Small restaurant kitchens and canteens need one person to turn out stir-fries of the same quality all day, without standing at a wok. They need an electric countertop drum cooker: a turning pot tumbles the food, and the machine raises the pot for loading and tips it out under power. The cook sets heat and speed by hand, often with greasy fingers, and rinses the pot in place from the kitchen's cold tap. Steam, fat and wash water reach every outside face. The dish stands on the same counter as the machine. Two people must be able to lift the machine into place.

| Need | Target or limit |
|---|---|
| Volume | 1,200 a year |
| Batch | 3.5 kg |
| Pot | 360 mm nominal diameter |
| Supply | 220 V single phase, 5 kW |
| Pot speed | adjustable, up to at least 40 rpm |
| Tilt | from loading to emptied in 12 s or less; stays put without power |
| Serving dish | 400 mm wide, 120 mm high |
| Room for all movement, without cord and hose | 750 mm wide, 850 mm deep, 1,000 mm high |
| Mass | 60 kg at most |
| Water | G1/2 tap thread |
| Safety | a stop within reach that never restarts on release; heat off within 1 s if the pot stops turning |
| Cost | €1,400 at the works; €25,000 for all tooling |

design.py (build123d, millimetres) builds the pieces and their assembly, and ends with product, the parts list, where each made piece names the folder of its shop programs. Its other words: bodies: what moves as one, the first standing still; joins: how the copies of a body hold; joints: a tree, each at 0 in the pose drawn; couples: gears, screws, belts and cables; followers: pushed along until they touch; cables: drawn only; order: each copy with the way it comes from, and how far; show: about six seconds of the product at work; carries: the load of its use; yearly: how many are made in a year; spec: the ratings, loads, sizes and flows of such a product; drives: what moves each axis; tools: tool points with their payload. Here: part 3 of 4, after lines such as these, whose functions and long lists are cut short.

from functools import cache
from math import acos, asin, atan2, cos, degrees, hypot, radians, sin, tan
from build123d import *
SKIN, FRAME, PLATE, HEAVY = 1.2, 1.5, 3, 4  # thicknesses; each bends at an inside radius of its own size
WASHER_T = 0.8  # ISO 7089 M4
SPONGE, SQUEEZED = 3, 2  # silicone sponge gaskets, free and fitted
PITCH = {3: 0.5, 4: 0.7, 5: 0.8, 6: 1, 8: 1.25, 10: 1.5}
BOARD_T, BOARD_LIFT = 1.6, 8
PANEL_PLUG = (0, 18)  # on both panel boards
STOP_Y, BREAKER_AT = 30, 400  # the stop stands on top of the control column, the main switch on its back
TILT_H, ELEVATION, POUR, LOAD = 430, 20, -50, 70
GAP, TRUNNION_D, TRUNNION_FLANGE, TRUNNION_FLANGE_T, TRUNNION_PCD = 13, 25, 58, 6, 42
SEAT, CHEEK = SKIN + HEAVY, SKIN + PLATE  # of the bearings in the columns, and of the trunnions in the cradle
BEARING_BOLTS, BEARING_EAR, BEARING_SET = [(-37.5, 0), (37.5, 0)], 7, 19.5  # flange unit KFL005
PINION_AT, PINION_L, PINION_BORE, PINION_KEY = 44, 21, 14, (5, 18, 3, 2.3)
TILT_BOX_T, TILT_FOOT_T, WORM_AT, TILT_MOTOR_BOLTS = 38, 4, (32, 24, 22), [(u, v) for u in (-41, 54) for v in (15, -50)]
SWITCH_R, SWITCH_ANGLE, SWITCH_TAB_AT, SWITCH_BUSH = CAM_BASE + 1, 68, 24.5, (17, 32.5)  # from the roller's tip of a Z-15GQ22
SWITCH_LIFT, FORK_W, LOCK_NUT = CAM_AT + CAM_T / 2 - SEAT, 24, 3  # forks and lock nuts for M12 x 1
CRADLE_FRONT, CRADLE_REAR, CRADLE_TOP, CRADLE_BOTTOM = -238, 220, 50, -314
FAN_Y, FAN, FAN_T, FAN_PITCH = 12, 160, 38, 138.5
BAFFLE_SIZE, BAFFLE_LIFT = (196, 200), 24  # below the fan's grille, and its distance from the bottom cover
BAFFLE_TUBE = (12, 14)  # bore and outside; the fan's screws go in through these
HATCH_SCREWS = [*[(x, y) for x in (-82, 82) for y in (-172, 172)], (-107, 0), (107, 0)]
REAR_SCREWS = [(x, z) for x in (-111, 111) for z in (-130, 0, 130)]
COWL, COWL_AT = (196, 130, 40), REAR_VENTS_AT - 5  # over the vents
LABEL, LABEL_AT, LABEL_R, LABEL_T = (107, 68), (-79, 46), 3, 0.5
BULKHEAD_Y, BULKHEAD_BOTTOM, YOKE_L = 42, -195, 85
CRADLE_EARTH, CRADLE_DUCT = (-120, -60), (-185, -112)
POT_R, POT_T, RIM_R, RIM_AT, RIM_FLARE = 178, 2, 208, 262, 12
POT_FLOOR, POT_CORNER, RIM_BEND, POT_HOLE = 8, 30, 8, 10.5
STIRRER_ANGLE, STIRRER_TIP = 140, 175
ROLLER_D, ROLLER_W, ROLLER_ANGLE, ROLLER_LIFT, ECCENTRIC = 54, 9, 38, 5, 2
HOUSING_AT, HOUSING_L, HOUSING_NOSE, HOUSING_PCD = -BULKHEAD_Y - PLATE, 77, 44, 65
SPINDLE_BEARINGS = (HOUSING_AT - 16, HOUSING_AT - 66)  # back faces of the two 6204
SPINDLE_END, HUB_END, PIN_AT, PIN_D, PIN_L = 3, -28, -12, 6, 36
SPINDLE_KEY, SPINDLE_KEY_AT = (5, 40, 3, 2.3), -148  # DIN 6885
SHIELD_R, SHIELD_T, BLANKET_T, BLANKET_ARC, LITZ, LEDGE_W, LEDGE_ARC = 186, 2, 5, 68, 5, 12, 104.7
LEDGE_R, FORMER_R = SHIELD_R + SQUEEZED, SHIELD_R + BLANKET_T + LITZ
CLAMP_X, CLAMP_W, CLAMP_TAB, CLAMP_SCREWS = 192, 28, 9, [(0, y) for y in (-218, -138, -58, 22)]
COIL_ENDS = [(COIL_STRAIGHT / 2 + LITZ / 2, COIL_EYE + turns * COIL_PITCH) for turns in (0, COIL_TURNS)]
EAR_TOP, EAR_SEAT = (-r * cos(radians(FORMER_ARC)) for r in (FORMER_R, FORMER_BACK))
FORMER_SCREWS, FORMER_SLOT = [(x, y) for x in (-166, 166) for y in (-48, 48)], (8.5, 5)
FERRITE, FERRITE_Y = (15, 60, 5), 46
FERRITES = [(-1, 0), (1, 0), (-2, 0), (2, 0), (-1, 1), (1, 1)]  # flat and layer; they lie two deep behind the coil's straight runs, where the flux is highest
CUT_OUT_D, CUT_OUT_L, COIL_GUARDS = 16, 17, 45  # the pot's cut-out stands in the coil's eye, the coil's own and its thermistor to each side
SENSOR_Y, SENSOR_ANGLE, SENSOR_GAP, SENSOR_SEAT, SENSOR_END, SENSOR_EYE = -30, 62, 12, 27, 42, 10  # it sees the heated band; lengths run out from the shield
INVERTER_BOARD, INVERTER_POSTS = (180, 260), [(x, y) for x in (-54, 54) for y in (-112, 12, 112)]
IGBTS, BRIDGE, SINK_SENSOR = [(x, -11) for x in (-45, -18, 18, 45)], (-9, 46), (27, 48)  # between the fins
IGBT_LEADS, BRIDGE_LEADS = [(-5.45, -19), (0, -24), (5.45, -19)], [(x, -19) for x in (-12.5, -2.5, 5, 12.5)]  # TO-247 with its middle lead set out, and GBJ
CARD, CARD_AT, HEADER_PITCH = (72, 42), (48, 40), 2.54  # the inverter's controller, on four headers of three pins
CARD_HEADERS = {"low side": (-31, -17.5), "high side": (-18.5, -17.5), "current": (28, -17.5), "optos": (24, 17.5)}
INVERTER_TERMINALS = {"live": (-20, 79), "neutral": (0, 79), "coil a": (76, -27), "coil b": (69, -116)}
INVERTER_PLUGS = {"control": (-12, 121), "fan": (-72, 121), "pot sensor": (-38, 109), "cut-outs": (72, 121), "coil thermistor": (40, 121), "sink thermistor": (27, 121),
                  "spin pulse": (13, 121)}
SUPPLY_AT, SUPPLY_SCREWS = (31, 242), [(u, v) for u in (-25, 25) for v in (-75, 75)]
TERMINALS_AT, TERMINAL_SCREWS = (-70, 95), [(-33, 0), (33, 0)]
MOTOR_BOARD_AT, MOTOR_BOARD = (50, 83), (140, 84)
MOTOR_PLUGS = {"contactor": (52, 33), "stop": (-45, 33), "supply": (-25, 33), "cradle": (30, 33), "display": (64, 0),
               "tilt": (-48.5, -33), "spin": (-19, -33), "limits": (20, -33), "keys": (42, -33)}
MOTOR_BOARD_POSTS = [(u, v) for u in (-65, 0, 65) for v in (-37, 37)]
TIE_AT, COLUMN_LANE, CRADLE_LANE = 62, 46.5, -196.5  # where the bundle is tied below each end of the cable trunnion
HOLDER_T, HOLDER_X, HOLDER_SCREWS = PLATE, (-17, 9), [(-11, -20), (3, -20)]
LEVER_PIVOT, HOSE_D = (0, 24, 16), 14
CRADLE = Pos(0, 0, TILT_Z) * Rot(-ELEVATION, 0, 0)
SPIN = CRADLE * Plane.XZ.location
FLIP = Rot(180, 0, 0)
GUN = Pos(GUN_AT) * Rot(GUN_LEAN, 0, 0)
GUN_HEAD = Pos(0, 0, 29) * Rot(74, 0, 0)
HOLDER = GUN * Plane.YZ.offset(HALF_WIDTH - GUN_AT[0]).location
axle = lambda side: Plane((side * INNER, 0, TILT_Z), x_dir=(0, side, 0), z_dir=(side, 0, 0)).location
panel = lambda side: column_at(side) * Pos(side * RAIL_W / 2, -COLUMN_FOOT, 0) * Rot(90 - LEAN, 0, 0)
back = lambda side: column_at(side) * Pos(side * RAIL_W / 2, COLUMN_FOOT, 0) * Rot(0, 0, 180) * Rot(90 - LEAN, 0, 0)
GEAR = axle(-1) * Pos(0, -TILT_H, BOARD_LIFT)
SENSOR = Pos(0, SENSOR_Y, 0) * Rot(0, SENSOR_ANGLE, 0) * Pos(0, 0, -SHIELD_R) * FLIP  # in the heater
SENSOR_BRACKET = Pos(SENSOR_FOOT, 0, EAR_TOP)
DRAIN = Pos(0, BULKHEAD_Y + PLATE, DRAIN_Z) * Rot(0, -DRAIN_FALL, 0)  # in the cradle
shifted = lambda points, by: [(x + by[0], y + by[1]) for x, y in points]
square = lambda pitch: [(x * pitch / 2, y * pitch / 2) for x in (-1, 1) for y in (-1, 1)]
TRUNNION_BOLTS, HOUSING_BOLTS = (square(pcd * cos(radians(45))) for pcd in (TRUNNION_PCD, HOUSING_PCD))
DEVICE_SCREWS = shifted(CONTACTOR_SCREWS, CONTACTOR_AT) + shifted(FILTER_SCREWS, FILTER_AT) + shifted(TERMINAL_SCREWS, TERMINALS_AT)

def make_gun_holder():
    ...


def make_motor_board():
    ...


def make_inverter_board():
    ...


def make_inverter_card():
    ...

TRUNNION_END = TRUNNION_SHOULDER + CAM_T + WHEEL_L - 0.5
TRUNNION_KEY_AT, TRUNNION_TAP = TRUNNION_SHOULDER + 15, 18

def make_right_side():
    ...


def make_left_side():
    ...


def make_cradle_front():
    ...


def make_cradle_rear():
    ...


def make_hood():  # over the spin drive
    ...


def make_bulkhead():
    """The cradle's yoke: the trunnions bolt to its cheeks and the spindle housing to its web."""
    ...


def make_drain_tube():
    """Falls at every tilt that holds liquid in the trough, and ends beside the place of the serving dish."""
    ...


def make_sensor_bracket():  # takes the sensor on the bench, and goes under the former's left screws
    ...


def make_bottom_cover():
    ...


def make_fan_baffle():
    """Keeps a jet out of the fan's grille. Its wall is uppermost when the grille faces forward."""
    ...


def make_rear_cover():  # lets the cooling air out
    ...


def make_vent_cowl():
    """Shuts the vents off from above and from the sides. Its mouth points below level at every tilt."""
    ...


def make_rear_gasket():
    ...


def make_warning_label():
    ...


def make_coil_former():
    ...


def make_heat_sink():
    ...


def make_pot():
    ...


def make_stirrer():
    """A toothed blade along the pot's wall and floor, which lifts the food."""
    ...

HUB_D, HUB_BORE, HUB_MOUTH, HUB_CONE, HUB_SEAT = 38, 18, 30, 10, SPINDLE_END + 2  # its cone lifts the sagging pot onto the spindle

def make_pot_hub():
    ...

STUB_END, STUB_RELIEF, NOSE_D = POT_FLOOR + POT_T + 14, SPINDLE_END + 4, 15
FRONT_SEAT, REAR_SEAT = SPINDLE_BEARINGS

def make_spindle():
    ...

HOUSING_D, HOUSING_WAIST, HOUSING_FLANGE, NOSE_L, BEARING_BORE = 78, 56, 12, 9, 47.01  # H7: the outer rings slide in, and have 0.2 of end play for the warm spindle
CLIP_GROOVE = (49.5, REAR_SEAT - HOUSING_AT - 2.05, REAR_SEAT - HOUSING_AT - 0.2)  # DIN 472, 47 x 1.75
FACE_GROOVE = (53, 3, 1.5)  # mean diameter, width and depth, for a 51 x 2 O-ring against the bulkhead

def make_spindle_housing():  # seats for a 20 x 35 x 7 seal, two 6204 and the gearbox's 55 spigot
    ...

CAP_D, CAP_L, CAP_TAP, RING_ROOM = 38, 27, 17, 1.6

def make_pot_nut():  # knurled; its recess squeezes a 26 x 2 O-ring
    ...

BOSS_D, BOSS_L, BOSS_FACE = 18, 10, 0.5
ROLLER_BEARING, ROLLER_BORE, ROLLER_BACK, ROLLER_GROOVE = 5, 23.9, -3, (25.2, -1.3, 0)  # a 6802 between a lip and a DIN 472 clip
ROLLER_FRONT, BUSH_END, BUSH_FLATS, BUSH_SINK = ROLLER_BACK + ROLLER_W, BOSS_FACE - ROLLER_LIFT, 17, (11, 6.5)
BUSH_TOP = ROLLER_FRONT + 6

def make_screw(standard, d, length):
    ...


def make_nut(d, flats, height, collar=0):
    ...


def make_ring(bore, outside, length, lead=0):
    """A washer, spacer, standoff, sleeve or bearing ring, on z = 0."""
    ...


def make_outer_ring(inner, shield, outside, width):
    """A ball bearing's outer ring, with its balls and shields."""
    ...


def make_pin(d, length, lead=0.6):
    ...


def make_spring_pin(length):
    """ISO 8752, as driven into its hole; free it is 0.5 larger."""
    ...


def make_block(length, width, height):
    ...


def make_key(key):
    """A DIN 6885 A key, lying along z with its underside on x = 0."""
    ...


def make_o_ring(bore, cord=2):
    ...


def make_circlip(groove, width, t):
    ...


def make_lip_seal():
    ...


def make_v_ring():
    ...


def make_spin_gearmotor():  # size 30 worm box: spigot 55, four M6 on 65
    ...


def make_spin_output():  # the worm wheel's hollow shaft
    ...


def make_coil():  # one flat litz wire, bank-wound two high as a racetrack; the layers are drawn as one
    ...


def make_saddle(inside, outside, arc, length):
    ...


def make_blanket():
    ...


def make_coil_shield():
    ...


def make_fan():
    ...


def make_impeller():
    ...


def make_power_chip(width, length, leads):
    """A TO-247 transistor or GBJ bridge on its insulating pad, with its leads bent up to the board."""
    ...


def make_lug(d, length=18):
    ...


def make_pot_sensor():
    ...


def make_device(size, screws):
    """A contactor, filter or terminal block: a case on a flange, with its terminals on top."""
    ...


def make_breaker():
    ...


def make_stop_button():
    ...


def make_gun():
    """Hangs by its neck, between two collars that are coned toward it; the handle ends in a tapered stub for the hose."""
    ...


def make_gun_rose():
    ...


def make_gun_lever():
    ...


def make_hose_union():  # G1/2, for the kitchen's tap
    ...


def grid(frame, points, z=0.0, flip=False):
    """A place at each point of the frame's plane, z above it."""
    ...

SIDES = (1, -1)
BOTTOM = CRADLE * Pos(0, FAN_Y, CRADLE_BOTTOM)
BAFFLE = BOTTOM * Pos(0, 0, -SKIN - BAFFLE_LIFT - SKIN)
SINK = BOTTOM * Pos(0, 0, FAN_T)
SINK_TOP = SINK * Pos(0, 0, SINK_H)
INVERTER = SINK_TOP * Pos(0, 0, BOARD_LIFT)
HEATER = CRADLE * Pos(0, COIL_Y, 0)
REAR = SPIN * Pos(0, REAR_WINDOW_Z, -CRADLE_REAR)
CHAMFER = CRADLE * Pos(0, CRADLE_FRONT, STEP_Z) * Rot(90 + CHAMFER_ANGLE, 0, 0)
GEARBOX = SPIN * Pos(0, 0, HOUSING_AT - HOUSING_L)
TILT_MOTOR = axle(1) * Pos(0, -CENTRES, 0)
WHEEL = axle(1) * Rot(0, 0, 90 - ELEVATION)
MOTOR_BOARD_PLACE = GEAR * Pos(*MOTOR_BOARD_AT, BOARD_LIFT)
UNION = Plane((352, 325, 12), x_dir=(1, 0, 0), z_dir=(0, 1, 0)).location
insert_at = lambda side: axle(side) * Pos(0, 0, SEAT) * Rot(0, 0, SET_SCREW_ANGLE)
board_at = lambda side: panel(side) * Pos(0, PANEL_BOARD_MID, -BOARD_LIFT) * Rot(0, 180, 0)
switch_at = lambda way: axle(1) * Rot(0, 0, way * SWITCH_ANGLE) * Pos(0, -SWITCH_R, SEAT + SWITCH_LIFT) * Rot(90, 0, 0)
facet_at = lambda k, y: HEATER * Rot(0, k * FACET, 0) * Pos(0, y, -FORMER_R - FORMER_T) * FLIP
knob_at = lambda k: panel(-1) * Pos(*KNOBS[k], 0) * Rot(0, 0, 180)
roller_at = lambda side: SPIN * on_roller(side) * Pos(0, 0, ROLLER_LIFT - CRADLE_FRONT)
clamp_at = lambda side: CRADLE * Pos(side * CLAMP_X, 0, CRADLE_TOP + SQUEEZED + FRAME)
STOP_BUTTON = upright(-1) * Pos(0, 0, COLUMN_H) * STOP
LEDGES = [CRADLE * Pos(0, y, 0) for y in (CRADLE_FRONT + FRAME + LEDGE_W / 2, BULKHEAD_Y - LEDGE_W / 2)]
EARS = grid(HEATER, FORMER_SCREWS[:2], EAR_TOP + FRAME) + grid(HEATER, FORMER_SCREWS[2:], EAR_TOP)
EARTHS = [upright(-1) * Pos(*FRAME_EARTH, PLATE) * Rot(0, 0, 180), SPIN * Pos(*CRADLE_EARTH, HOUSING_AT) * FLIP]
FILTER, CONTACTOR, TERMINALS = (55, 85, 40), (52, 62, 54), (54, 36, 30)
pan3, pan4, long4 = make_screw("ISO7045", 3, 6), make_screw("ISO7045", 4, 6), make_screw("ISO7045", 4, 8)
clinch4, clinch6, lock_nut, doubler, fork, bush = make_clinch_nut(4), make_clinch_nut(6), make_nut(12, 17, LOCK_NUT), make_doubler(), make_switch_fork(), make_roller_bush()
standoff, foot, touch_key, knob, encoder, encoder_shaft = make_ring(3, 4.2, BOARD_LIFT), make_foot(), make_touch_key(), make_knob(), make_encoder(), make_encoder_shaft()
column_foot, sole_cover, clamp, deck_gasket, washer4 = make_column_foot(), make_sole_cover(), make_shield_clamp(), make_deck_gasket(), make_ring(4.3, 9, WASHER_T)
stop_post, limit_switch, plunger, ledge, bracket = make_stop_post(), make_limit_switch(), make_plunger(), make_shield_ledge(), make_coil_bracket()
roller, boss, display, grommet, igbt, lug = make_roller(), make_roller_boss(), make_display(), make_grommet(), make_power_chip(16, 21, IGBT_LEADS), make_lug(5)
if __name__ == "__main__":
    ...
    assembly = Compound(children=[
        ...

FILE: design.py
        GEAR * Pos(*TERMINALS_AT, FRAME) * make_device(TERMINALS, TERMINAL_SCREWS),  # Terminal block-1
        *[place * clinch4 for place in grid(GEAR, DEVICE_SCREWS, 0, True)],  # Device nut
        *[place * pan4 for place in grid(GEAR, DEVICE_SCREWS, FRAME + 2)],  # Device screw
        MOTOR_BOARD_PLACE * make_motor_board(),  # Motor board-1
        *[place * standoff for place in grid(MOTOR_BOARD_PLACE, MOTOR_BOARD_POSTS, -BOARD_LIFT)],  # Board standoff
        *[place * pan3 for place in grid(MOTOR_BOARD_PLACE, MOTOR_BOARD_POSTS, BOARD_T)],  # Board screw
        back(-1) * Pos(0, BREAKER_AT, 0) * make_breaker(),  # Breaker-1
        STOP_BUTTON * make_stop_button(),  # Stop button-1
        STOP_BUTTON * Pos(0, 0, -SKIN) * FLIP * make_nut(22, 27, 5),  # Stop button nut-1
        *[place * Pos(0, 0, -PLATE) * make_pin(5, 12) for place in EARTHS],  # Earth stud
        *[place * Rot(0, 0, 90) * lug for place in EARTHS],  # Earth lug
        *[place * Pos(0, 0, 1) * make_nut(5, 8, 4.7, 1.5) for place in EARTHS],  # Earth nut

        GUN * make_gun(),  # Spray gun-1
        GUN * GUN_HEAD * Pos(0, 0, 43) * make_gun_rose(),  # Gun rose-1
        GUN * Pos(LEVER_PIVOT) * make_gun_lever(),  # Gun lever-1
        HOLDER * make_gun_holder(),  # Gun holder-1
        *[place * clinch4 for place in grid(HOLDER, HOLDER_SCREWS, -SKIN, True)],  # Holder nut
        *[place * long4 for place in grid(HOLDER, HOLDER_SCREWS, HOLDER_T)],  # Holder screw
        UNION * make_hose_union(),  # Hose union-1

        CRADLE * make_bulkhead(),  # Bulkhead-1
        SPIN * Pos(*CRADLE_DUCT, -BULKHEAD_Y) * grommet,  # Grommet-3
        CRADLE * make_right_side(),  # Right side-1
        CRADLE * make_left_side(),  # Left side-1
        CRADLE * make_cradle_front(),  # Cradle front-1
        CRADLE * make_cradle_rear(),  # Cradle rear-1
        CRADLE * make_hood(),  # Hood-1
        CRADLE * DRAIN * make_drain_tube(),  # Drain tube-1
        *[place * ledge for place in LEDGES],  # Shield ledge
        *[place * make_saddle(LEDGE_R - SPONGE, LEDGE_R, LEDGE_ARC, LEDGE_W) for place in LEDGES],  # Ledge gasket
        *[HEATER * Rot(0, 0, turn) * Pos(0, 0, EAR_SEAT - FRAME) * bracket for turn in (180, 0)],  # Coil bracket
        BOTTOM * Pos(0, 0, -SKIN) * make_bottom_cover(),  # Bottom cover-1
        *[place * clinch4 for point in HATCH_SCREWS for place in grid(BOTTOM, [point], FRAME if point[1] < 0 else SKIN)],  # Bottom nut
        *[place * pan4 for place in grid(BOTTOM, HATCH_SCREWS, -SKIN, True)],  # Bottom screw
        REAR * Pos(0, 0, -SPONGE) * make_rear_gasket(),  # Rear gasket-1
        REAR * Pos(0, 0, -SQUEEZED - SKIN) * make_rear_cover(),  # Rear cover-1
        REAR * Pos(0, COWL_AT, -SQUEEZED - SKIN - COWL[2]) * make_vent_cowl(),  # Vent cowl-1
        *[place * clinch4 for place in grid(REAR, REAR_SCREWS, SKIN)],  # Rear nut
        *[place * long4 for place in grid(REAR, REAR_SCREWS, -SQUEEZED - SKIN, True)],  # Rear screw
        CHAMFER * Pos(LABEL_AT[0], -LABEL_AT[1], 0) * make_warning_label(),  # Warning label-1

        HEATER * make_coil_former(),  # Coil former-1
        *[place * clinch4 for place in grid(HEATER, FORMER_SCREWS, EAR_SEAT - FRAME, True)],  # Former nut
        *[place * washer4 for place in EARS],  # Former washer
        *[place * Pos(0, 0, WASHER_T) * make_screw("ISO7045", 4, 10) for place in EARS],  # Former screw
        HEATER * make_coil(),  # Induction coil-1
        *[facet_at(k, y) * Pos(0, 0, layer * FERRITE[2]) * make_block(*FERRITE) for k, layer in FERRITES for y in (-FERRITE_Y, FERRITE_Y)],  # Ferrite bar
        HEATER * Pos(0, 0, -SHIELD_R) * FLIP * make_pin(CUT_OUT_D, CUT_OUT_L),  # Pot cut-out-1
        facet_at(0, COIL_GUARDS) * make_pin(CUT_OUT_D, 7),  # Thermal cut-out-1
        facet_at(0, -COIL_GUARDS) * make_pin(10, 5),  # Coil thermistor-1
        HEATER * make_blanket(),  # Blanket-1
        HEATER * make_coil_shield(),  # Coil shield-1
        HEATER * SENSOR * Pos(0, 0, -SHIELD_T) * make_pin(SENSOR_EYE, SHIELD_T, 0.1),  # Sensor window-1
        *[CRADLE * Pos(side * CLAMP_X, 0, CRADLE_TOP) * deck_gasket for side in SIDES],  # Deck gasket
        *[clamp_at(side) * clamp for side in SIDES],  # Shield clamp
        *[place * clinch4 for side in SIDES for place in grid(clamp_at(side), CLAMP_SCREWS, -FRAME - SQUEEZED - SKIN, True)],  # Clamp nut
        *[place * long4 for side in SIDES for place in grid(clamp_at(side), CLAMP_SCREWS)],  # Clamp screw
        HEATER * SENSOR_BRACKET * make_sensor_bracket(),  # Sensor bracket-1
        HEATER * SENSOR * make_pot_sensor(),  # Pot sensor-1
        *[HEATER * SENSOR * Pos(0, 0, SENSOR_SEAT + z) * lock_nut for z in (-FRAME - LOCK_NUT, 0)],  # Sensor nut

        BOTTOM * make_fan(),  # Fan-1
        BOTTOM * make_impeller(),  # Fan impeller-1
        *[place * make_ring(*BAFFLE_TUBE, BAFFLE_LIFT) for place in grid(BAFFLE, square(FAN_PITCH), SKIN)],  # Baffle spacer
        BAFFLE * make_fan_baffle(),  # Fan baffle-1
        *[place * washer4 for place in grid(BOTTOM, square(FAN_PITCH), -SKIN, True)],  # Fan washer
        *[place * make_screw("ISO7045", 4, 45) for place in grid(BOTTOM, square(FAN_PITCH), -SKIN - WASHER_T, True)],  # Fan screw
        SINK * make_heat_sink(),  # Heat sink-1
        *[place * igbt for place in grid(SINK_TOP, IGBTS)],  # IGBT
        SINK_TOP * Pos(*BRIDGE, 0) * make_power_chip(30, 21, BRIDGE_LEADS),  # Bridge rectifier-1
        *[place * make_screw("ISO7045", 3, 10) for place in grid(SINK_TOP, [*IGBTS, BRIDGE], 5)],  # Chip screw
        SINK_TOP * Pos(*SINK_SENSOR, 0) * Rot(0, 0, 90) * make_lug(3, 15),  # Sink thermistor-1
        SINK_TOP * Pos(*SINK_SENSOR, 1) * pan3,  # Thermistor screw-1
        *[place * make_ring(3.2, 7, BOARD_LIFT) for place in grid(SINK_TOP, INVERTER_POSTS)],  # Inverter spacer
        INVERTER * make_inverter_board(),  # Inverter board-1
        *[place * make_block(3 * HEADER_PITCH, HEADER_PITCH, BOARD_LIFT) for place in grid(INVERTER, shifted(CARD_HEADERS.values(), CARD_AT), BOARD_T)],  # Card header
        INVERTER * Pos(*CARD_AT, BOARD_T + BOARD_LIFT) * make_inverter_card(),  # Inverter card-1
        *[place * make_screw("ISO7045", 3, 16) for place in grid(INVERTER, INVERTER_POSTS, BOARD_T)],  # Inverter screw

        SPIN * Pos(0, 0, HOUSING_AT) * make_spindle_housing(),  # Spindle housing-1
        SPIN * make_spindle(),  # Spindle-1
        *[SPIN * Pos(0, 0, z) * make_outer_ring(28.6, 39, 47, 14) for z in SPINDLE_BEARINGS],  # Spindle bearing
        *[SPIN * Pos(0, 0, z) * make_ring(20, 28.6, 14, 0.6) for z in SPINDLE_BEARINGS],  # Spindle bearing ring
        SPIN * Pos(0, 0, HOUSING_AT + CLIP_GROOVE[1]) * make_circlip(CLIP_GROOVE[0], 4, 1.75),  # Circlip-1
        SPIN * Pos(0, 0, HOUSING_AT - FACE_GROOVE[2] / 2) * make_o_ring(FACE_GROOVE[0] - 2),  # Housing seal-1
        SPIN * Pos(0, 0, HOUSING_AT + 2) * make_lip_seal(),  # Lip seal-1
        SPIN * Pos(0, 0, HOUSING_AT + NOSE_L) * make_v_ring(),  # Slinger-1
        SPIN * Pos(7 - SPINDLE_KEY[2], 0, SPINDLE_KEY_AT) * make_key(SPINDLE_KEY),  # Spindle key-1
        GEARBOX * make_spin_gearmotor(),  # Spin gearmotor-1
        GEARBOX * make_spin_output(),  # Spin output-1
        *[place * make_ring(6.7, 11, 1) for place in grid(SPIN, HOUSING_BOLTS, -BULKHEAD_Y)],  # Sealing washer
        *[place * make_screw("ISO4762", 6, 90) for place in grid(SPIN, HOUSING_BOLTS, 1 - BULKHEAD_Y)],  # Drive screw
        SPIN * Pos(-PIN_L / 2, 0, PIN_AT) * Rot(0, 90, 0) * make_spring_pin(PIN_L),  # Cross pin-1

        SPIN * Pos(0, 0, SPINDLE_END) * make_ring(10.3, NOSE_D, HUB_SEAT - SPINDLE_END),  # Mica washer-1
        SPIN * make_pot_hub(),  # Pot hub-1
        SPIN * Pos(0, 0, POT_FLOOR + POT_T) * make_pot(),  # Pot-1
        SPIN * Pos(0, 0, POT_FLOOR + POT_T) * Rot(0, 0, STIRRER_ANGLE) * Rot(90, 0, 0) * Pos(0, 0, -PLATE / 2) * make_stirrer(),  # Stirrer-1
        SPIN * Pos(0, 0, POT_FLOOR + POT_T + RING_ROOM / 2) * make_o_ring(26),  # Pot seal-1
        SPIN * Pos(0, 0, POT_FLOOR + POT_T) * make_pot_nut(),  # Pot nut-1

        *[roller_at(side) * Pos(ECCENTRIC, 0, -ROLLER_LIFT) * boss for side in SIDES],  # Roller boss
        *[roller_at(side) * roller for side in SIDES],  # Roller
        *[roller_at(side) * make_outer_ring(17.9, 21.2, 24, ROLLER_BEARING) for side in SIDES],  # Roller bearing
        *[roller_at(side) * make_ring(15, 17.9, ROLLER_BEARING, 0.3) for side in SIDES],  # Roller bearing ring
        *[roller_at(side) * Pos(0, 0, ROLLER_GROOVE[1]) * make_circlip(ROLLER_GROOVE[0], 2.6, 1.2) for side in SIDES],  # Roller clip
        *[roller_at(side) * bush for side in SIDES],  # Roller bush
        *[roller_at(side) * Pos(ECCENTRIC, 0, BUSH_TOP - BUSH_SINK[1]) * make_screw("ISO4762", 6, 20) for side in SIDES],  # Roller screw
    ])


# ---------------------------------------------------------------- product

STAINLESS, BRIGHT = "stainless steel 304", "stainless steel"
made = lambda name, material=STAINLESS, finish=BRIGHT, **more: {name: {"folder": name.lower().replace(" ", "_"), "material": material, "finish": finish, **more}}
standard = lambda size, *names: {name: {"bought": size, "finish": BRIGHT} for name in names}
unit = lambda bought, finish, grams, **more: {"bought": bought, "finish": finish, "grams": grams, **more}
thread = lambda d, start, end, male=False, pitch=None: {"male": male, "d": d, "pitch": pitch or PITCH[d], "from": list(start), "to": list(end)}
tapped = lambda d, points, z0, z1: [thread(d, (*p, z0), (*p, z1)) for p in points]
copies = lambda name, first, last=None: [f"{name}-{k}" for k in (range(first, last + 1) if last else range(1, first + 1))]
point = lambda frame, *xyz: [round(v, 3) for v in (frame * Pos(*xyz)).position] if xyz else [round(v, 3) for v in frame.position]
way = lambda frame, x=0, y=0, z=1: [round(v, 6) for v in (frame * Pos(x, y, z)).position - frame.position]
joined = lambda how, names, to: [[name, to, how] for name in names]
RIGHT, LEFT, UP, DOWN, BEHIND = [1, 0, 0], [-1, 0, 0], [0, 0, 1], [0, 0, -1], [0, 1, 0]
MOUTH, TAIL, ABOVE, BELOW = way(SPIN), way(SPIN, z=-1), way(CRADLE), way(CRADLE, z=-1)

TILT_UNIT = "worm gear motor 24 V 50 W 500:1, 6 rpm, 20 N m, self-locking"
SPIN_UNIT = "worm gear motor 24 V 80 W with Hall pulse sensor, size 030 gearbox 60:1, 50 rpm, 8 N m, hollow shaft 14"
FLANGE_UNIT, SWITCH_UNIT = "flange bearing unit KFL005, bore 25, sealed", "microswitch Z-15GQ22, panel mount, roller plunger, 15 A"
ENCODER_UNIT, FAN_UNIT, GUN_UNIT = "rotary encoder EC11 with push switch", "axial fan 160 x 160 x 38 with brushless motor, 24 V 12 W", "spray gun G1/2 with lever valve"

pieces = {
    **{k: v for name in (
        "Right rail", "Left rail", "Cross member", "Skirt", "Sole", "Tilt column", "Control column", "Tilt cover", "Control cover", "Column cap", "Column foot",
        "Drive plate", "Bearing plate", "Gear plate", "Gun holder", "Bulkhead", "Right side", "Left side", "Cradle front", "Cradle rear", "Hood", "Shield ledge",
        "Coil bracket", "Bottom cover", "Rear cover", "Limit cam", "Pot hub", "Doubler", "Switch fork", "Sensor bracket", "Stop post",
        "Sole cover", "Control cap", "Vent cowl", "Drain tube", "Shield clamp", "Fan baffle", "Wall spacer") for k, v in made(name).items()},
    **{k: v for name in ("Deck gasket", "Rear gasket") for k, v in made(name, "foam", "#b0402c plastic").items()},  # closed-cell silicone sponge
    **made("Cable trunnion", "stainless steel 303"),
    **made("Roller bush", "stainless steel 303"),
    **made("Drive trunnion", "stainless steel 420", threads=tapped(8, [(0, 0)], TRUNNION_END, TRUNNION_END - TRUNNION_TAP)),
    **made("Spindle", "stainless steel 303", threads=[thread(10, (0, 0, STUB_END), (0, 0, STUB_RELIEF), male=True)]),
    **made("Pot nut", threads=tapped(10, [(0, 0)], RING_ROOM, CAP_TAP)),
    **made("Roller boss", threads=tapped(6, [(0, 0)], BOSS_FACE, -FRAME - BOSS_L)),
    **made("Pot", "stainless steel 430", "#38363a paint"),
    **made("Stirrer", "stainless steel 430", "#38363a paint"),
    **made("Tilt wheel", "steel C45", "blackened steel"),
    **made("Pinion", "steel C45", "blackened steel"),
    **made("Spindle housing", "aluminium 6061-T6", "aluminium"),
    **made("Knob", "aluminium 6061-T6", "aluminium"),
    **made("Heat sink", "aluminium 6063-T6", "aluminium"),
    **made("Thrust washer", "PTFE", "white plastic"),
    **made("Roller", "PTFE", "white plastic"),
    **made("Coil former", "PPS-GF40", "#4a3a28 plastic"),
    **made("Touch key", "PC", "black plastic"),
    **made("Key overlay", "PC", "black plastic"),
    **made("Display overlay", "PC", "black plastic"),
    **made("Warning label", "PET", "#e6cf1a plastic"),
    **{k: v for name in ("Display board", "Key board", "Motor board", "Inverter board", "Inverter card") for k, v in made(name, "FR4", "green plastic").items()},

    # Each screw in a tapped hole or clinch nut goes in with medium thread locker
    **standard("ISO7045 M4x8", "Plate screw", "Holder screw", "Rear screw", "Clamp screw"),
    **standard("ISO7045 M4x10", "Former screw"),
    **standard("ISO7045 M4x6", "Cover screw", "Device screw", "Supply screw", "Bottom screw", "Sole screw"),
    **standard("ISO7045 M4x45", "Fan screw"),
    **standard("ISO7045 M3x6", "Board screw", "Thermistor screw"),
    **standard("ISO7045 M3x10", "Chip screw"),
    **standard("ISO7045 M3x16", "Inverter screw"),
    **standard("ISO7380 M6x14", "Column screw"),
    **standard("ISO4762 M6x20", "Roller screw"),
    **standard("ISO10642 M6x16", "Trunnion screw"),
    **standard("ISO4762 M5x12", "Pinion screw"),
    **standard("ISO4762 M8x20", "Wheel screw"),
    **standard("ISO4762 M6x90", "Drive screw"),
    **standard("ISO4026 M4x16", "Knob screw"),
    **standard("ISO4026 M5x5", "Bearing set screw"),
    **standard("ISO7040 M8", "Bearing nut"),
    **standard("ISO7040 M6", "Gearmotor nut"),
    **standard("ISO7040 M5", "Earth nut"),
    **standard("ISO7089 M8", "Bearing washer"),
    **standard("ISO7089 M4", "Former washer", "Fan washer"),
    **standard("ISO2338 4x10", "Dowel"),
    **standard("CLINCH M4", "Wall nut", "Cap nut", "Foot nut", "Device nut", "Holder nut", "Bottom nut", "Rear nut", "Former nut", "Sole nut", "Clamp nut"),
    **standard("CLINCH M6", "Column nut", "Trunnion nut"),
    **standard("STANDOFF M3x8", "Board standoff"),
    **standard("STANDOFF M4x8", "Plate standoff"),  # tapped right through
    **standard("STUD M5x12", "Earth stud"),
    **standard("BEARING 6204", "Spindle bearing", "Spindle bearing ring"),
    **standard("BEARING 6802", "Roller bearing", "Roller bearing ring"),
    "Pot seal": {"bought": "ORING 26x2", "material": "silicone", "finish": "#b0402c plastic"},
    "Housing seal": {"bought": "ORING 51x2", "material": "rubber FKM", "finish": "#6a4028 plastic"},

    "Weld nut": unit("weld nut DIN 929 M10, stainless", BRIGHT, 10, material=STAINLESS, threads=tapped(10, [(0, 0)], 0, 8.4)),
    "Bearing stud": unit("threaded stud DIN 976 M8 x 25, stainless", BRIGHT, 8, material=STAINLESS, threads=[thread(8, (0, 0, 0), (0, 0, -25), male=True)]),
    "Gearmotor stud": unit("threaded stud DIN 976 M6 x 18, stainless", BRIGHT, 3, material=STAINLESS, threads=[thread(6, (0, 0, 0), (0, 0, -18), male=True)]),
    "Foot": unit("levelling foot 50 x 50 with M10 stud", "#8c8c8c plastic", 85, threads=[thread(10, (0, 0, 0), (0, 0, 15), male=True)]),
    "Gland nut": unit("lock nut M25 x 1.5, stainless", BRIGHT, 9, material=STAINLESS, threads=[thread(25, (0, 0, 0), (0, 0, 4), pitch=1.5)]),
    "Cord gland": unit("cable gland M25 x 1.5 with strain relief", "black plastic", 20, threads=[thread(25, (0, 0, 0), (0, 0, -8), True, 1.5)]),
    "Column tie": unit("cable tie on a tall adhesive standoff", "white plastic", 4),
    "Cradle tie": unit("cable tie on a short adhesive standoff", "white plastic", 2),
    "Mains plug": unit("mains plug IEC 60309 2P+E 32 A 230 V", "#2456b0 plastic", 170),
    "Grommet": unit("open grommet for a 36 hole", "black rubber", 4, material="rubber EPDM"),
    "Flange bearing": unit(FLANGE_UNIT, "zinc steel", 150),
    "Flange bearing ring": unit(FLANGE_UNIT, "steel", 65, threads=[thread(5, (17, 0, BEARING_SET), (TRUNNION_D / 2, 0, BEARING_SET))]),
    "Tilt gearmotor": unit(TILT_UNIT, "#70747a paint", 1650),
    "Tilt output": unit(TILT_UNIT, "steel", 90, threads=tapped(5, [(0, 0)], PINION_AT - SEAT + PINION_L - 0.5, PINION_AT - SEAT + PINION_L - 13.5)),
    "Spin gearmotor": unit(SPIN_UNIT, "#2f5f9a paint", 2500, threads=tapped(6, HOUSING_BOLTS, 0, -13)),
    "Spin output": unit(SPIN_UNIT, "steel", 160),
    "Pinion key": unit("parallel key DIN 6885 A 5 x 5 x 18", "steel", 3),
    "Wheel key": unit("parallel key DIN 6885 A 6 x 6 x 25", "steel", 7),
    "Spindle key": unit("parallel key DIN 6885 A 5 x 5 x 40", "steel", 8),
    "Pinion washer": unit("large washer 5.3 x 20 x 1.5", "zinc steel", 3),
    "Wheel washer": unit("shaft end washer 8.4 x 30 x 4", "zinc steel", 20),
    "Mica washer": unit("mica insulating washer 10.3 x 15 x 2", "#b8a888 plastic", 1),
    "Sealing washer": unit("bonded sealing washer 6.7 x 11 x 1, stainless with an FKM lip", BRIGHT, 0.5),
    "Cross pin": unit("spring pin ISO 8752 6 x 36, stainless", BRIGHT, 5),
    "Cam pin": unit("spring pin ISO 8752 6 x 16, stainless", BRIGHT, 2.2),
    "Liner": unit("flanged nylon sleeve 17 x 19 x 48", "white plastic", 3, material="PA6"),
    "Buffer": unit("rubber sleeve 19.4 x 25 x 12", "black rubber", 3, material="rubber NBR"),
    "Roller clip": unit("retaining clip for bores, circlip DIN 472 24 x 1.2, stainless", BRIGHT, 1.4, material="spring steel", flexible=True),  # of stainless spring steel
    "Circlip": unit("retaining clip for bores, circlip DIN 472 47 x 1.75", "blackened steel", 7, material="spring steel", flexible=True),
    "Lip seal": unit("shaft seal 20 x 35 x 7 FKM", "#6a4028 plastic", 9, material="rubber FKM"),
    "Slinger": unit("V-ring seal VA-20 FKM", "#6a4028 plastic", 2, material="rubber FKM"),
    "Limit switch": unit(SWITCH_UNIT, "black plastic", 46, threads=[thread(12, (0, 0, SWITCH_BUSH[0]), (0, 0, SWITCH_BUSH[1]), True, 1)]),
    "Switch plunger": unit(SWITCH_UNIT, "steel", 10),
    **{name: unit(bought, BRIGHT, 3, threads=[thread(12, (0, 0, 0), (0, 0, LOCK_NUT), pitch=1)]) for name, bought in (("Switch nut", SWITCH_UNIT), ("Sensor nut", "lock nut M12 x 1"))},
    "Key pad": unit("conductive foam pad 16 x 10", "grey plastic", 0.3, material="foam"),
    "Display": unit("LED display, three digits, red, common cathode", "#4a1218 plastic", 7),
    "Lamp": unit("LED 5 mm, red, 20 mA", "red plastic", 0.3),
    "Encoder": unit(ENCODER_UNIT, "zinc steel", 4),
    "Encoder shaft": unit(ENCODER_UNIT, "aluminium", 2),
    "Power supply": unit("enclosed power supply 220 V to 24 V 14.6 A 350 W", "aluminium", 760, threads=tapped(4, SUPPLY_SCREWS, 0, 6)),
    "Contactor": unit("contactor, two poles 32 A 250 V, coil 24 V 3 W", "#d8d8d0 plastic", 260),
    "Mains filter": unit("mains filter 250 V 30 A", "zinc steel", 330),
    "Terminal block": unit("terminal block, three poles 45 A 600 V", "black plastic", 70),
    "Breaker": unit("main switch and circuit breaker, two poles 30 A 250 V, snap-in", "black plastic", 60),
    "Stop button": unit("emergency stop switch 22 mm, latching, two NC contacts 10 A", "red plastic", 55, threads=[thread(22, (0, 0, 0), (0, 0, -14), True, 1)]),
    "Stop button nut": unit("ring nut M22 x 1", "black plastic", 2, threads=[thread(22, (0, 0, 0), (0, 0, 5), pitch=1)]),
    "Earth lug": unit("ring terminal M5 for 4 mm2", "brass", 2),
    "Spray gun": unit(GUN_UNIT, "chrome", 230),
    "Gun rose": unit(GUN_UNIT, "black plastic", 1),
    "Gun lever": unit(GUN_UNIT, "chrome", 12),
    "Hose union": unit("hose union nut G1/2", "chrome", 30, threads=[thread(20.96, (0, 0, 36), (0, 0, 25), pitch=1.814)]),
    "Induction coil": unit("litz wire coil, 16 turns in two layers, 10 mm2, class H", "copper", 850),
    "Ferrite bar": unit("MnZn ferrite bar 60 x 15 x 5", "#2c2c2e paint", 22),
    "Pot cut-out": unit("thermal cut-out KSD301 220 C 10 A, ceramic", "white plastic", 7, material="ceramic"),
    "Thermal cut-out": unit("thermal cut-out KSD301 160 C 10 A", "aluminium", 4),
    "Coil thermistor": unit("NTC thermistor 100k in a 10 mm cap", "aluminium", 2),
    "Sink thermistor": unit("NTC thermistor 10k in an M3 ring lug", "brass", 1),
    "Blanket": unit("glass fibre insulating mat 5 mm", "#e8e4d8 plastic", 70, material="felt"),
    "Coil shield": unit("curved mica laminate 2 mm, 700 C, faced with washable PTFE glass cloth", "#8e8674 plastic", 800),
    "Ledge gasket": unit("self-adhesive silicone sponge strip 12 x 3, 250 C", "#b0402c plastic", 8, material="foam"),
    "Pot sensor": unit("infrared temperature sensor M12, 24 V, 0 to 5 V for 0 to 500 C", BRIGHT, 25, threads=[thread(12, (0, 0, SENSOR_GAP), (0, 0, SENSOR_END), True, 1)]),
    "Sensor window": unit("infrared window 10 x 2, silicon", "clear", 0.4, material="glass"),
    "Fan": unit(FAN_UNIT, "black plastic", 420),
    "Fan impeller": unit(FAN_UNIT, "black plastic", 180),
    "IGBT": unit("IGBT with diode, 650 V 80 A, TO-247 on an insulating pad", "black plastic", 7),
    "Bridge rectifier": unit("bridge rectifier GBJ5010, 50 A 1000 V", "black plastic", 7),
    "Card header": unit("board-to-board pin header, 1 x 3 at 2.54, 8 high", "black plastic", 0.3),
    "Inverter spacer": unit("ceramic spacer 3.2 x 7 x 8", "white plastic", 1),
    "Baffle spacer": unit("tube 14 x 1, 24 long, stainless", BRIGHT, 7.7, material=STAINLESS),
}

bodies = {
    "frame": ["Right rail-1"],
    "cradle": [
        *[f"{name}-1" for name in (
            "Bulkhead", "Right side", "Left side", "Cradle front", "Cradle rear", "Hood", "Bottom cover", "Rear cover", "Warning label", "Drive trunnion",
            "Cable trunnion", "Wheel key", "Limit cam", "Tilt wheel", "Wheel washer", "Wheel screw", "Coil former", "Induction coil", "Coil thermistor",
            "Blanket", "Coil shield", "Sensor bracket", "Pot sensor", "Sensor window", "Fan", "Heat sink", "Bridge rectifier", "Sink thermistor", "Thermistor screw",
            "Inverter board", "Spindle housing", "Circlip", "Housing seal", "Lip seal", "Spin gearmotor", "Liner", "Drain tube", "Vent cowl", "Rear gasket",
            "Pot cut-out", "Thermal cut-out", "Inverter card", "Fan baffle")],
        *[copy for name, count in {
            "Flange bearing ring": 2, "Bearing set screw": 2, "Trunnion screw": 8, "Trunnion nut": 8, "Thrust washer": 2, "Shield ledge": 2, "Coil bracket": 2,
            "Bottom nut": 6, "Bottom screw": 6, "Rear nut": 6, "Rear screw": 6, "Former nut": 4, "Former screw": 4, "Ferrite bar": 12, "Former washer": 4,
            "Ledge gasket": 2, "Deck gasket": 2, "Shield clamp": 2, "Clamp nut": 8, "Clamp screw": 8, "Fan washer": 4, "Baffle spacer": 4, "Card header": 4,
            "Fan screw": 4, "IGBT": 4, "Chip screw": 5, "Inverter spacer": 6, "Inverter screw": 6, "Spindle bearing": 2, "Drive screw": 4, "Roller boss": 2,
            "Roller bearing ring": 2, "Roller bush": 2, "Roller screw": 2, "Sensor nut": 2, "Cam pin": 2, "Sealing washer": 4}.items() for copy in copies(name, count)],
        "Earth stud-2", "Earth lug-2", "Earth nut-2", "Grommet-3", "Cradle tie-1"],
    "pot": ["Pot-1", "Stirrer-1", "Pot hub-1", "Pot nut-1", "Pot seal-1", "Mica washer-1", "Cross pin-1", "Spindle-1", "Spindle key-1", "Spin output-1", "Slinger-1", *copies("Spindle bearing ring", 2)],
    "pinion": ["Pinion-1", "Tilt output-1", "Pinion key-1", "Pinion washer-1", "Pinion screw-1"],
    "impeller": ["Fan impeller-1"],
    "gun": ["Spray gun-1", "Gun rose-1"],
    "lever": ["Gun lever-1"],
    **{f"roller {k}": [f"Roller-{k}", f"Roller bearing-{k}", f"Roller clip-{k}"] for k in (1, 2)},
    **{f"knob {k}": [f"Knob-{k}", f"Knob screw-{k}", f"Encoder shaft-{k}"] for k in (1, 2)},
    **{f"plunger {k}": [f"Switch plunger-{k}"] for k in (1, 2)},
}

joins = [
    # TIG seams, ground and passivated
    *joined("weld", ["Right rail-1", "Left rail-1"], "Cross member-1"),
    *joined("weld", ["Right rail-1", "Left rail-1", "Cross member-1", "Gland nut-1", "Wall spacer-1"], "Skirt-1"),
    *joined("weld", ["Right rail-1", "Left rail-1", "Cross member-1", "Skirt-1", *copies("Weld nut", 4)], "Sole-1"),
    *[join for to in ("Bulkhead-1", "Cradle front-1", "Cradle rear-1", "Hood-1") for join in joined("weld", ["Right side-1", "Left side-1"], to)],
    *joined("weld", ["Shield ledge-1", *copies("Roller boss", 2)], "Cradle front-1"),
    *joined("weld", ["Shield ledge-2", "Hood-1"], "Bulkhead-1"),
    ["Hood-1", "Cradle rear-1", "weld"], ["Vent cowl-1", "Rear cover-1", "weld"],
    *[join for to in ("Bottom cover-1", "Fan baffle-1") for join in joined("weld", copies("Baffle spacer", 4), to)],
    *joined("weld", ["Bulkhead-1", "Left side-1"], "Drain tube-1"),
    *joined("weld", ["Pot hub-1", "Stirrer-1"], "Pot-1"),
    *joined("weld", ["Column foot-1", "Column cap-1"], "Tilt column-1"),
    *joined("weld", ["Column foot-2", "Control cap-1"], "Control column-1"),
    *joined("weld", copies("Stop post", 2) + copies("Switch fork", 2), "Drive plate-1"),
    # Studs are plug-welded through wall and plate and ground flush, so that no head lies in the gap beside the cradle
    *joined("weld", copies("Bearing stud", 2) + copies("Gearmotor stud", 4), "Drive plate-1"),
    *joined("weld", copies("Bearing stud", 3, 4), "Bearing plate-1"),
    # Stitch and spot welds
    *joined("weld", copies("Doubler", 2), "Right rail-1"),
    *joined("weld", copies("Doubler", 3, 4), "Left rail-1"),
    ["Drive plate-1", "Tilt column-1", "weld"], ["Bearing plate-1", "Control column-1", "weld"],
    ["Coil bracket-1", "Left side-1", "weld"], ["Coil bracket-2", "Right side-1", "weld"],
    # Self-clinching hardware, of the hardened kind for stainless sheet
    *joined("press", copies("Wall nut", 10) + copies("Board standoff", 6), "Tilt column-1"),
    *joined("press", copies("Wall nut", 11, 20) + copies("Board standoff", 7, 12) + copies("Plate standoff", 4), "Control column-1"),
    *joined("press", copies("Column nut", 4) + copies("Foot nut", 2), "Column foot-1"),
    *joined("press", copies("Column nut", 5, 8) + copies("Foot nut", 3, 4) + ["Earth stud-1"], "Column foot-2"),
    *joined("press", copies("Cap nut", 3), "Column cap-1"),
    *joined("press", copies("Cap nut", 4, 6), "Control cap-1"),
    *joined("press", copies("Device nut", 6) + copies("Board standoff", 13, 18), "Gear plate-1"),
    *joined("press", copies("Holder nut", 2), "Tilt cover-1"),
    *joined("press", copies("Trunnion nut", 8) + ["Earth stud-2"], "Bulkhead-1"),
    *joined("press", ["Bottom nut-1", "Bottom nut-3"], "Cradle front-1"),
    *joined("press", ["Bottom nut-2", "Bottom nut-4", *copies("Rear nut", 6)], "Cradle rear-1"),
    *joined("press", ["Bottom nut-5", *copies("Clamp nut", 5, 8)], "Left side-1"),
    *joined("press", ["Bottom nut-6", *copies("Clamp nut", 4)], "Right side-1"),
    *joined("press", copies("Sole nut", 8), "Sole-1"),
    *joined("press", copies("Former nut", 2), "Coil bracket-1"),
    *joined("press", copies("Former nut", 3, 4), "Coil bracket-2"),
    # Bearings, seals and pins
    *joined("press", [*copies("Spindle bearing ring", 2), "Cross pin-1"], "Spindle-1"),
    ["Lip seal-1", "Spindle housing-1", "press"],
    *joined("press", copies("Dowel", 4), "Drive plate-1"),
    *[[f"Roller bearing-{k}", f"Roller-{k}", "press"] for k in (1, 2)],
    *[[f"Roller bearing ring-{k}", f"Roller bush-{k}", "press"] for k in (1, 2)],
    *[join for to in ("Tilt wheel-1", "Limit cam-1") for join in joined("press", copies("Cam pin", 2), to)],
    # Rubber parts grip by their own stretch, and are put on by hand
    *[[f"Grommet-{k}", to, "press"] for k, to in enumerate(("Column foot-1", "Column foot-2", "Bulkhead-1"), 1)],
    *[[f"Buffer-{k}", f"Stop post-{k}", "press"] for k in (1, 2)],
    ["Slinger-1", "Spindle-1", "press"],
    ["Breaker-1", "Control column-1", "snap"],
    # Adhesive film on panels, ties and gaskets; silicone in the heater, on the liner and under the mica washer
    *joined("glue", ["Key overlay-1", *copies("Touch key", 4)], "Tilt column-1"),
    *joined("glue", copies("Key pad", 4), "Key board-1"),
    ["Column tie-1", "Bearing plate-1", "glue"], ["Cradle tie-1", "Bulkhead-1", "glue"],
    ["Display overlay-1", "Control column-1", "glue"], ["Warning label-1", "Cradle front-1", "glue"],
    *joined("glue", ["Induction coil-1", "Coil thermistor-1", *copies("Ferrite bar", 8), "Pot cut-out-1", "Thermal cut-out-1"], "Coil former-1"),
    *[[outer, inner, "glue"] for outer, inner in zip(copies("Ferrite bar", 9, 12), copies("Ferrite bar", 4))],
    ["Blanket-1", "Induction coil-1", "glue"],
    *[[f"Ledge gasket-{k}", f"Shield ledge-{k}", "glue"] for k in (1, 2)], ["Rear gasket-1", "Cradle rear-1", "glue"],
    ["Sensor window-1", "Coil shield-1", "glue"], ["Liner-1", "Cable trunnion-1", "glue"], ["Mica washer-1", "Spindle-1", "glue"],
    *joined("solder", [*copies("Display", 2), *copies("Encoder", 2), "Lamp-1"], "Display board-1"),
    *joined("solder", [*copies("IGBT", 4), "Bridge rectifier-1", *copies("Card header", 4)], "Inverter board-1"),
    *joined("solder", copies("Card header", 4), "Inverter card-1"),
]

hinge = lambda name, on, moves, frame, **more: {"name": name, "type": "hinge", "on": on, "moves": moves, "at": point(frame), "axis": way(frame), **more}
joints = [
    hinge("tilt", "frame", "cradle", axle(-1), range=[POUR - ELEVATION, LOAD - ELEVATION], holds_by=["Tilt gearmotor-1", "Tilt output-1"]),  # its worm locks itself
    hinge("spin", "cradle", "pot", SPIN * Pos(0, 0, FRONT_SEAT)),
    hinge("pinion", "frame", "pinion", TILT_MOTOR * Pos(0, 0, TILT_BOX_T) * FLIP),
    hinge("fan", "cradle", "impeller", BOTTOM * Pos(0, 0, FAN_T / 2)),
    {"name": "gun", "type": "slide", "on": "frame", "moves": "gun", "at": point(GUN), "axis": way(GUN, 0, 1, 0), "range": [0, 40], "loose": True},
    hinge("gun lever", "gun", "lever", GUN * Pos(LEVER_PIVOT) * Rot(0, -90, 0), range=[0, 8], holds_by="hand"),  # its valve's spring returns it
    *[hinge(f"roller {k}", "cradle", f"roller {k}", roller_at(side) * Pos(0, 0, ROLLER_BEARING / 2)) for k, side in enumerate(SIDES, 1)],
    # The knobs also push in 0.5 to switch
    *[hinge(f"knob {k + 1}", "frame", f"knob {k + 1}", knob_at(k), holds_by=[f"Encoder-{k + 1}", f"Encoder shaft-{k + 1}"]) for k in (0, 1)],
    *[{"name": f"limit {k + 1}", "type": "slide", "on": "frame", "moves": f"plunger {k + 1}", "at": point(switch_at(side)), "axis": way(switch_at(side)), "range": [0, 4]} for k, side in enumerate(SIDES)],
]


def put(names, toward=None, travel=30, **more):
    return {"put": [names] if isinstance(names, str) else names, **({"from": toward, "travel": travel} if toward else {}), **more}


def moved(names, *moves):
    """Comes in by several straight moves, given from its place outward as (direction, length)."""
    return put(names, path=[[v * length for v in direction] for direction, length in moves])


def closed_shell(side, k):
    """The steps that press a column's nuts in behind its lips, and weld its foot and its cap on."""
    out, into, first = [side, 0, 0], [-side, 0, 0], 10 * k - 9
    return [moved(copies("Wall nut", first, first + 4), (into, 6), (BEHIND, 22), (out, 20)),
            moved(copies("Wall nut", first + 5, first + 9), (into, 6), ([0, -1, 0], 22), (out, 20)),
            put(f"@foot {k}", DOWN), put(f"@cap {k}", UP)]


group = lambda name, first, *steps: {"group": name, "steps": [put(first), *steps]}
INWARD = {side: way(panel(side), z=-1) for side in SIDES}
FACING = {side: way(panel(side)) for side in SIDES}

order = [
    put("Cross member-1"), put("Right rail-1", RIGHT), put("Left rail-1", LEFT), put(copies("Doubler", 4), DOWN, 60), put("Skirt-1", UP, 70), put("Gland nut-1", DOWN, 60),
    group("sole", "Sole-1", put(copies("Weld nut", 4) + copies("Sole nut", 8), UP)),
    put("@sole", DOWN), put("Wall spacer-1", BEHIND), put(copies("Foot", 4), DOWN), put("Cord gland-1", BEHIND),

    group("left bracket", "Coil bracket-1", put(copies("Former nut", 2), BELOW, 8)),
    group("right bracket", "Coil bracket-2", put(copies("Former nut", 3, 4), BELOW, 8)),
    group("left side", "Left side-1", put("Bottom nut-5", ABOVE, 8), put(copies("Clamp nut", 5, 8), BELOW, 8), put("@left bracket", RIGHT, 80)),
    group("right side", "Right side-1", put("Bottom nut-6", ABOVE, 8), put(copies("Clamp nut", 4), BELOW, 8), put("@right bracket", LEFT, 80)),
    group("front", "Cradle front-1", put(["Bottom nut-1", "Bottom nut-3"], ABOVE, 8), put(["Shield ledge-1", *copies("Roller boss", 2)], TAIL)),
    group("rear", "Cradle rear-1", put(["Bottom nut-2", "Bottom nut-4"], ABOVE, 8), put(copies("Rear nut", 6), MOUTH, 8)),
    group("spindle", "Spindle-1",
          put(["Spindle bearing-1", "Spindle bearing ring-1"], MOUTH, 100), put(["Spindle bearing-2", "Spindle bearing ring-2"], TAIL, 100),
          put("Spindle housing-1", MOUTH, 160), put("Circlip-1", TAIL, 80), put(["Lip seal-1", "Housing seal-1"], MOUTH, 80), put("Slinger-1", MOUTH, 70),
          put("Cross pin-1", RIGHT, 40), put("Mica washer-1", MOUTH), put("Spindle key-1", RIGHT, 10), put(["Spin gearmotor-1", "Spin output-1"], TAIL, 70)),
    group("heater", "Coil former-1", put("Induction coil-1", ABOVE, 90), put([*copies("Ferrite bar", 8), "Pot cut-out-1", "Thermal cut-out-1", "Coil thermistor-1"], BELOW),
          put(copies("Ferrite bar", 9, 12), BELOW)),
    group("shield", "Coil shield-1", put("Sensor window-1", way(HEATER * SENSOR))),
    group("rear cover", "Rear cover-1", put("Vent cowl-1", TAIL)),
    group("bottom cover", "Bottom cover-1", put(copies("Baffle spacer", 4), BELOW), put("Fan baffle-1", BELOW)),
    group("inverter board", "Inverter board-1", put(copies("Card header", 4), ABOVE), put("Inverter card-1", ABOVE)),
    group("inverter", "Heat sink-1",
          put([*copies("IGBT", 4), "Bridge rectifier-1", "Sink thermistor-1", *copies("Inverter spacer", 6)], ABOVE), put([*copies("Chip screw", 5), "Thermistor screw-1"], ABOVE),
          put("@inverter board", ABOVE), put(copies("Inverter screw", 6), ABOVE),
          put(["Fan-1", "Fan impeller-1"], BELOW), put("@bottom cover", BELOW),
          put(copies("Fan washer", 4), BELOW, 40), put(copies("Fan screw", 4), BELOW, 80)),
    *[group(f"roller {k}", f"Roller-{k}", put([f"Roller bearing-{k}", f"Roller bearing ring-{k}"], TAIL), put(f"Roller clip-{k}", TAIL), put(f"Roller bush-{k}", MOUTH)) for k in (1, 2)],
    group("pot sensor", "Pot sensor-1", *[put(name, way(HEATER * SENSOR), 20) for name in ("Sensor nut-1", "Sensor bracket-1", "Sensor nut-2")]),
    group("cradle", "Bulkhead-1",
          put(copies("Trunnion nut", 4), LEFT, 10), put(copies("Trunnion nut", 5, 8), RIGHT, 10), put("Earth stud-2", MOUTH), put("Shield ledge-2", MOUTH),
          put("@right side", RIGHT, 140), put("@left side", LEFT, 140), moved("Drain tube-1", (way(CRADLE * DRAIN, 1, 0, 0), 45), (TAIL, 200)),
          put("@front", MOUTH, 100), put("Hood-1", ABOVE, 90), put("@rear", TAIL, 70),
          *[moved(name, (TAIL, 15), (RIGHT, 60), (TAIL, 180)) for name in ("Earth lug-2", "Earth nut-2")],
          moved("Grommet-3", (MOUTH, 30), (RIGHT, 120), (ABOVE, 220)), moved("Cradle tie-1", (RIGHT, 90), (ABOVE, 150)),
          put("@heater", ABOVE, 340), moved("@pot sensor", (ABOVE, 15), (RIGHT, 50), (ABOVE, 200)), put(copies("Former washer", 4), ABOVE, 260), put(copies("Former screw", 4), ABOVE, 260),
          put("Blanket-1", ABOVE, 320), put("@spindle", TAIL, 260), put(copies("Sealing washer", 4), MOUTH, 300), put(copies("Drive screw", 4), MOUTH, 380),
          put("Ledge gasket-2", MOUTH, 300), put("Ledge gasket-1", MOUTH), put("@shield", MOUTH, 300),
          put(copies("Deck gasket", 2), ABOVE), put(copies("Shield clamp", 2), ABOVE), put(copies("Clamp screw", 8), ABOVE),
          put("@inverter", BELOW, 130), put(copies("Bottom screw", 6), BELOW), put("Rear gasket-1", TAIL), put("@rear cover", TAIL), put(copies("Rear screw", 6), TAIL),
          put("Drive trunnion-1", RIGHT), put("Cable trunnion-1", LEFT), put(copies("Trunnion screw", 4), RIGHT, 90), put(copies("Trunnion screw", 5, 8), LEFT, 60),
          put("Thrust washer-1", RIGHT, 80), put("Thrust washer-2", LEFT, 50), put("Liner-1", LEFT, 50),
          put(["@roller 1"], MOUTH), put(["@roller 2"], MOUTH), put(copies("Roller screw", 2), MOUTH), put("Warning label-1", way(CHAMFER))),

    *[group(f"foot {k}", f"Column foot-{k}", put(copies("Column nut", 4 * k - 3, 4 * k), UP), put(copies("Foot nut", 2 * k - 1, 2 * k), into, 80), *more)
      for k, into, *more in ((1, LEFT), (2, RIGHT, put("Earth stud-1", DOWN)))],
    *[group(f"cap {k}", cap, put(copies("Cap nut", 3 * k - 2, 3 * k), into, 80)) for k, cap, into in ((1, "Column cap-1", LEFT), (2, "Control cap-1", RIGHT))],
    group("display board", "Display board-1", put([*copies("Display", 2), "Lamp-1"], FACING[-1]), *[put([f"Encoder-{k}", f"Encoder shaft-{k}"], FACING[-1]) for k in (1, 2)]),
    group("gear plate", "Gear plate-1",
          put([*copies("Device nut", 6), *copies("Board standoff", 13, 18)], RIGHT),
          put(["Power supply-1", "Contactor-1", "Mains filter-1", "Terminal block-1", "Motor board-1"], LEFT),
          put(copies("Supply screw", 4), RIGHT), put([*copies("Device screw", 6), *copies("Board screw", 13, 18)], LEFT, 70)),
    group("control column", "Control column-1",
          *closed_shell(-1, 2), put(copies("Board standoff", 7, 12), FACING[-1]), put(copies("Plate standoff", 4), RIGHT),
          put("Bearing plate-1", LEFT, 90), put(copies("Bearing stud", 3, 4), RIGHT), *[moved(name, (UP, 26), (LEFT, 70)) for name in ("Earth lug-1", "Earth nut-1")],
          moved("@display board", (INWARD[-1], 45), (DOWN, 30), (LEFT, 90)), moved(copies("Board screw", 7, 12), (INWARD[-1], 35), (DOWN, 20), (LEFT, 90)),
          put(["Flange bearing-2", "Flange bearing ring-2"], LEFT, 90), put(copies("Bearing washer", 3, 4), LEFT, 90), put(copies("Bearing nut", 3, 4), LEFT, 90),
          put("@gear plate", LEFT, 90), put([*copies("Plate screw", 4), "Column tie-1"], LEFT, 90),
          put("Breaker-1", way(back(-1)), 60), put("Stop button-1", UP, 60), moved("Stop button nut-1", (DOWN, 55), (LEFT, 70))),
    put("@control column", UP), put(copies("Column screw", 5, 8), DOWN, 80),
    put("@cradle", RIGHT, 50), put("Bearing set screw-2", way(insert_at(-1), 1, 0, 0), 10),

    group("drive plate", "Drive plate-1", put(copies("Stop post", 2) + copies("Switch fork", 2) + copies("Dowel", 4), RIGHT)),
    group("wheel", "Tilt wheel-1", put("Limit cam-1", LEFT), put(copies("Cam pin", 2), LEFT)),
    group("key board", "Key board-1", put(copies("Key pad", 4), FACING[1])),
    group("tilt column", "Tilt column-1",
          *closed_shell(1, 1), put(copies("Board standoff", 6), FACING[1]),
          put("@drive plate", RIGHT, 90), put(copies("Bearing stud", 2) + copies("Gearmotor stud", 4), LEFT), put(copies("Touch key", 4), FACING[1]),
          moved("@key board", (INWARD[1], 8), (way(panel(1), 0, -1, 0), 230), (INWARD[1], 25), (RIGHT, 90)), moved(copies("Board screw", 6), (INWARD[1], 20), (DOWN, 20), (RIGHT, 90)),
          put(["Flange bearing-1", "Flange bearing ring-1"], RIGHT, 90), put(copies("Bearing washer", 2), RIGHT, 90), put(copies("Bearing nut", 2), RIGHT, 90),
          put(["Tilt gearmotor-1", "Tilt output-1"], RIGHT, 90), put(copies("Gearmotor nut", 4) + copies("Buffer", 2), RIGHT, 90),
          *[moved([f"Limit switch-{k}", f"Switch plunger-{k}", *copies("Switch nut", 2 * k - 1, 2 * k)], (way(switch_at(side), -side, 0, 0), 20), (RIGHT, 70)) for k, side in enumerate(SIDES, 1)]),
    put("@tilt column", RIGHT, 90), put(copies("Column screw", 4), DOWN, 80), put("Bearing set screw-1", way(insert_at(1), 1, 0, 0), 10),
    moved("Grommet-1", (UP, 35), (RIGHT, 70)), moved("Grommet-2", (UP, 12), (LEFT, 8), (UP, 23), (LEFT, 70)),
    put("Wheel key-1", way(WHEEL, 1, 0, 0), 10), put("Pinion key-1", BEHIND, 10), put("Pinion-1", RIGHT, 50), put("@wheel", RIGHT, 60),
    put(["Wheel washer-1", "Pinion washer-1"], RIGHT), put(["Wheel screw-1", "Pinion screw-1"], RIGHT, 40),

    group("tilt cover", "Tilt cover-1", put(copies("Holder nut", 2), LEFT), put("Gun holder-1", RIGHT), put(copies("Holder screw", 2), RIGHT, 50)),
    put("@tilt cover", RIGHT), put(copies("Cover screw", 15), RIGHT), put("Control cover-1", LEFT), put(copies("Cover screw", 16, 30), LEFT),
    put(copies("Sole cover", 4), DOWN), put(copies("Sole screw", 8), DOWN),
    put(["Key overlay-1", "Display overlay-1"], FACING[1]), put(copies("Knob", 2), FACING[-1]), put(copies("Knob screw", 2), LEFT),
    put(["Spray gun-1", "Gun rose-1", "Gun lever-1"], way(GUN, 0, 1, 0), 40), put(["Hose union-1", "Mains plug-1"], UP),
    group("pot", "Pot-1", put("Pot hub-1", TAIL), moved("Stirrer-1", (way(SPIN * Rot(0, 0, STIRRER_ANGLE), -1, 0, 1), 10), (MOUTH, 260))),
    put("@pot", MOUTH, 300), put("Pot seal-1", MOUTH, 270), put("Pot nut-1", MOUTH, 270),
]


def cable(d, finish, *corners):
    """Runs straight between its corners, each (body, place), and bends round them at 3.3 diameters."""
    radius, places = 3.3 * d, [place for _, place in corners]
    ways = [(b - a).normalized() for a, b in zip(places, places[1:])]
    through = [(*corners[0], ways[0])]
    for (body, place), before, after in zip(corners[1:], ways, ways[1:]):
        half = radians(before.get_angle(after)) / 2
        middle = place + (after - before).normalized() * radius * (1 / cos(half) - 1)
        lead = max(radius * tan(half), d)
        through += [(body, place - before * lead, before), *[(body, middle, (before + after).normalized())] * (half > 0.4), (body, place + after * lead, after)]
    through.append((*corners[-1], ways[-1]))
    return {"d": d, "finish": finish, "through": [[body, [round(v, 2) for v in place], [round(v, 4) for v in toward]] for body, place, toward in through]}


run = lambda body, frame: lambda *points: [(body, (frame * Pos(p)).position) for p in points]
in_base, in_gear, in_back, in_tilt = run("frame", Location()), run("frame", GEAR), run("frame", back(-1)), run("frame", axle(1) * Pos(0, -TILT_H, 0))
in_cradle, in_inverter = run("cradle", CRADLE), run("cradle", INVERTER)
XH_TOP, VH_TOP = BOARD_T + 7, BOARD_T + 10
BROWN, BLUE, EARTH, GREY, BLACK, WHITE = "#6b3a1e plastic", "#2456b0 plastic", "#7fb02a plastic", "grey plastic", "black rubber", "white plastic"


def motor_plug(name, rise, aside=0):
    """From a plug of the motor board straight out to w = rise."""
    u, v = shifted([MOTOR_PLUGS[name]], MOTOR_BOARD_AT)[0]
    return in_gear((u + aside, v, BOARD_LIFT + (VH_TOP if name in ("supply", "stop", "tilt", "spin") else XH_TOP)), (u + aside, v, rise))


def panel_plug(side):
    return run("frame", board_at(side))((*PANEL_PLUG, XH_TOP + 22), (*PANEL_PLUG, XH_TOP))


def onto_inverter(name, height, aside=0):
    x, y = {**INVERTER_PLUGS, **INVERTER_TERMINALS}[name]
    return in_inverter((x + aside, y, height), (x + aside, y, XH_TOP))


def through_trunnion(u, v, down):
    """Up the column, along the bore at (u, v), where it twists, and down the cradle. The upper row takes the outside of both bends."""
    row = 3.5 if v > 0 else -3.5
    return in_gear((u, TILT_H - TIE_AT - 20, COLUMN_LANE + row), (u, TILT_H + v, COLUMN_LANE + row)) + in_cradle((CRADLE_LANE + row, -u, v), (CRADLE_LANE + row, -u, down))


def through_base(y, x, z, lane):
    """Down the control column's duct at (y, x), along the rails at z, across at y = lane, and up the tilt column's duct."""
    return in_base(*[(side * x, *p) for side in (-1, 1) for p in [(y, z), (lane, z + 11)][::-side]])


BREAKER_FOOT, COIL_LEVEL = BREAKER_AT - 22.4, -(FORMER_R - LITZ / 2) * cos(asin(COIL_ENDS[0][0] / (FORMER_R - LITZ / 2)))
HOSE_SLACK = [["frame", at, toward] for at, toward in (  # a loop on the counter, so that the gun reaches into the pot at every tilt
    ([375, 330, 30], [0.5, 0.7, -0.5]), ([465, 385, HOSE_D / 2], [1, 0, 0]), ([545, 305, HOSE_D / 2], [0, -1, 0]), ([545, 240, HOSE_D / 2], [0, -1, 0]),
    ([450, 150, HOSE_D / 2], [-1, 0, 0]), (point(UNION, 0, 0, -80), [0, 1, 0]))]
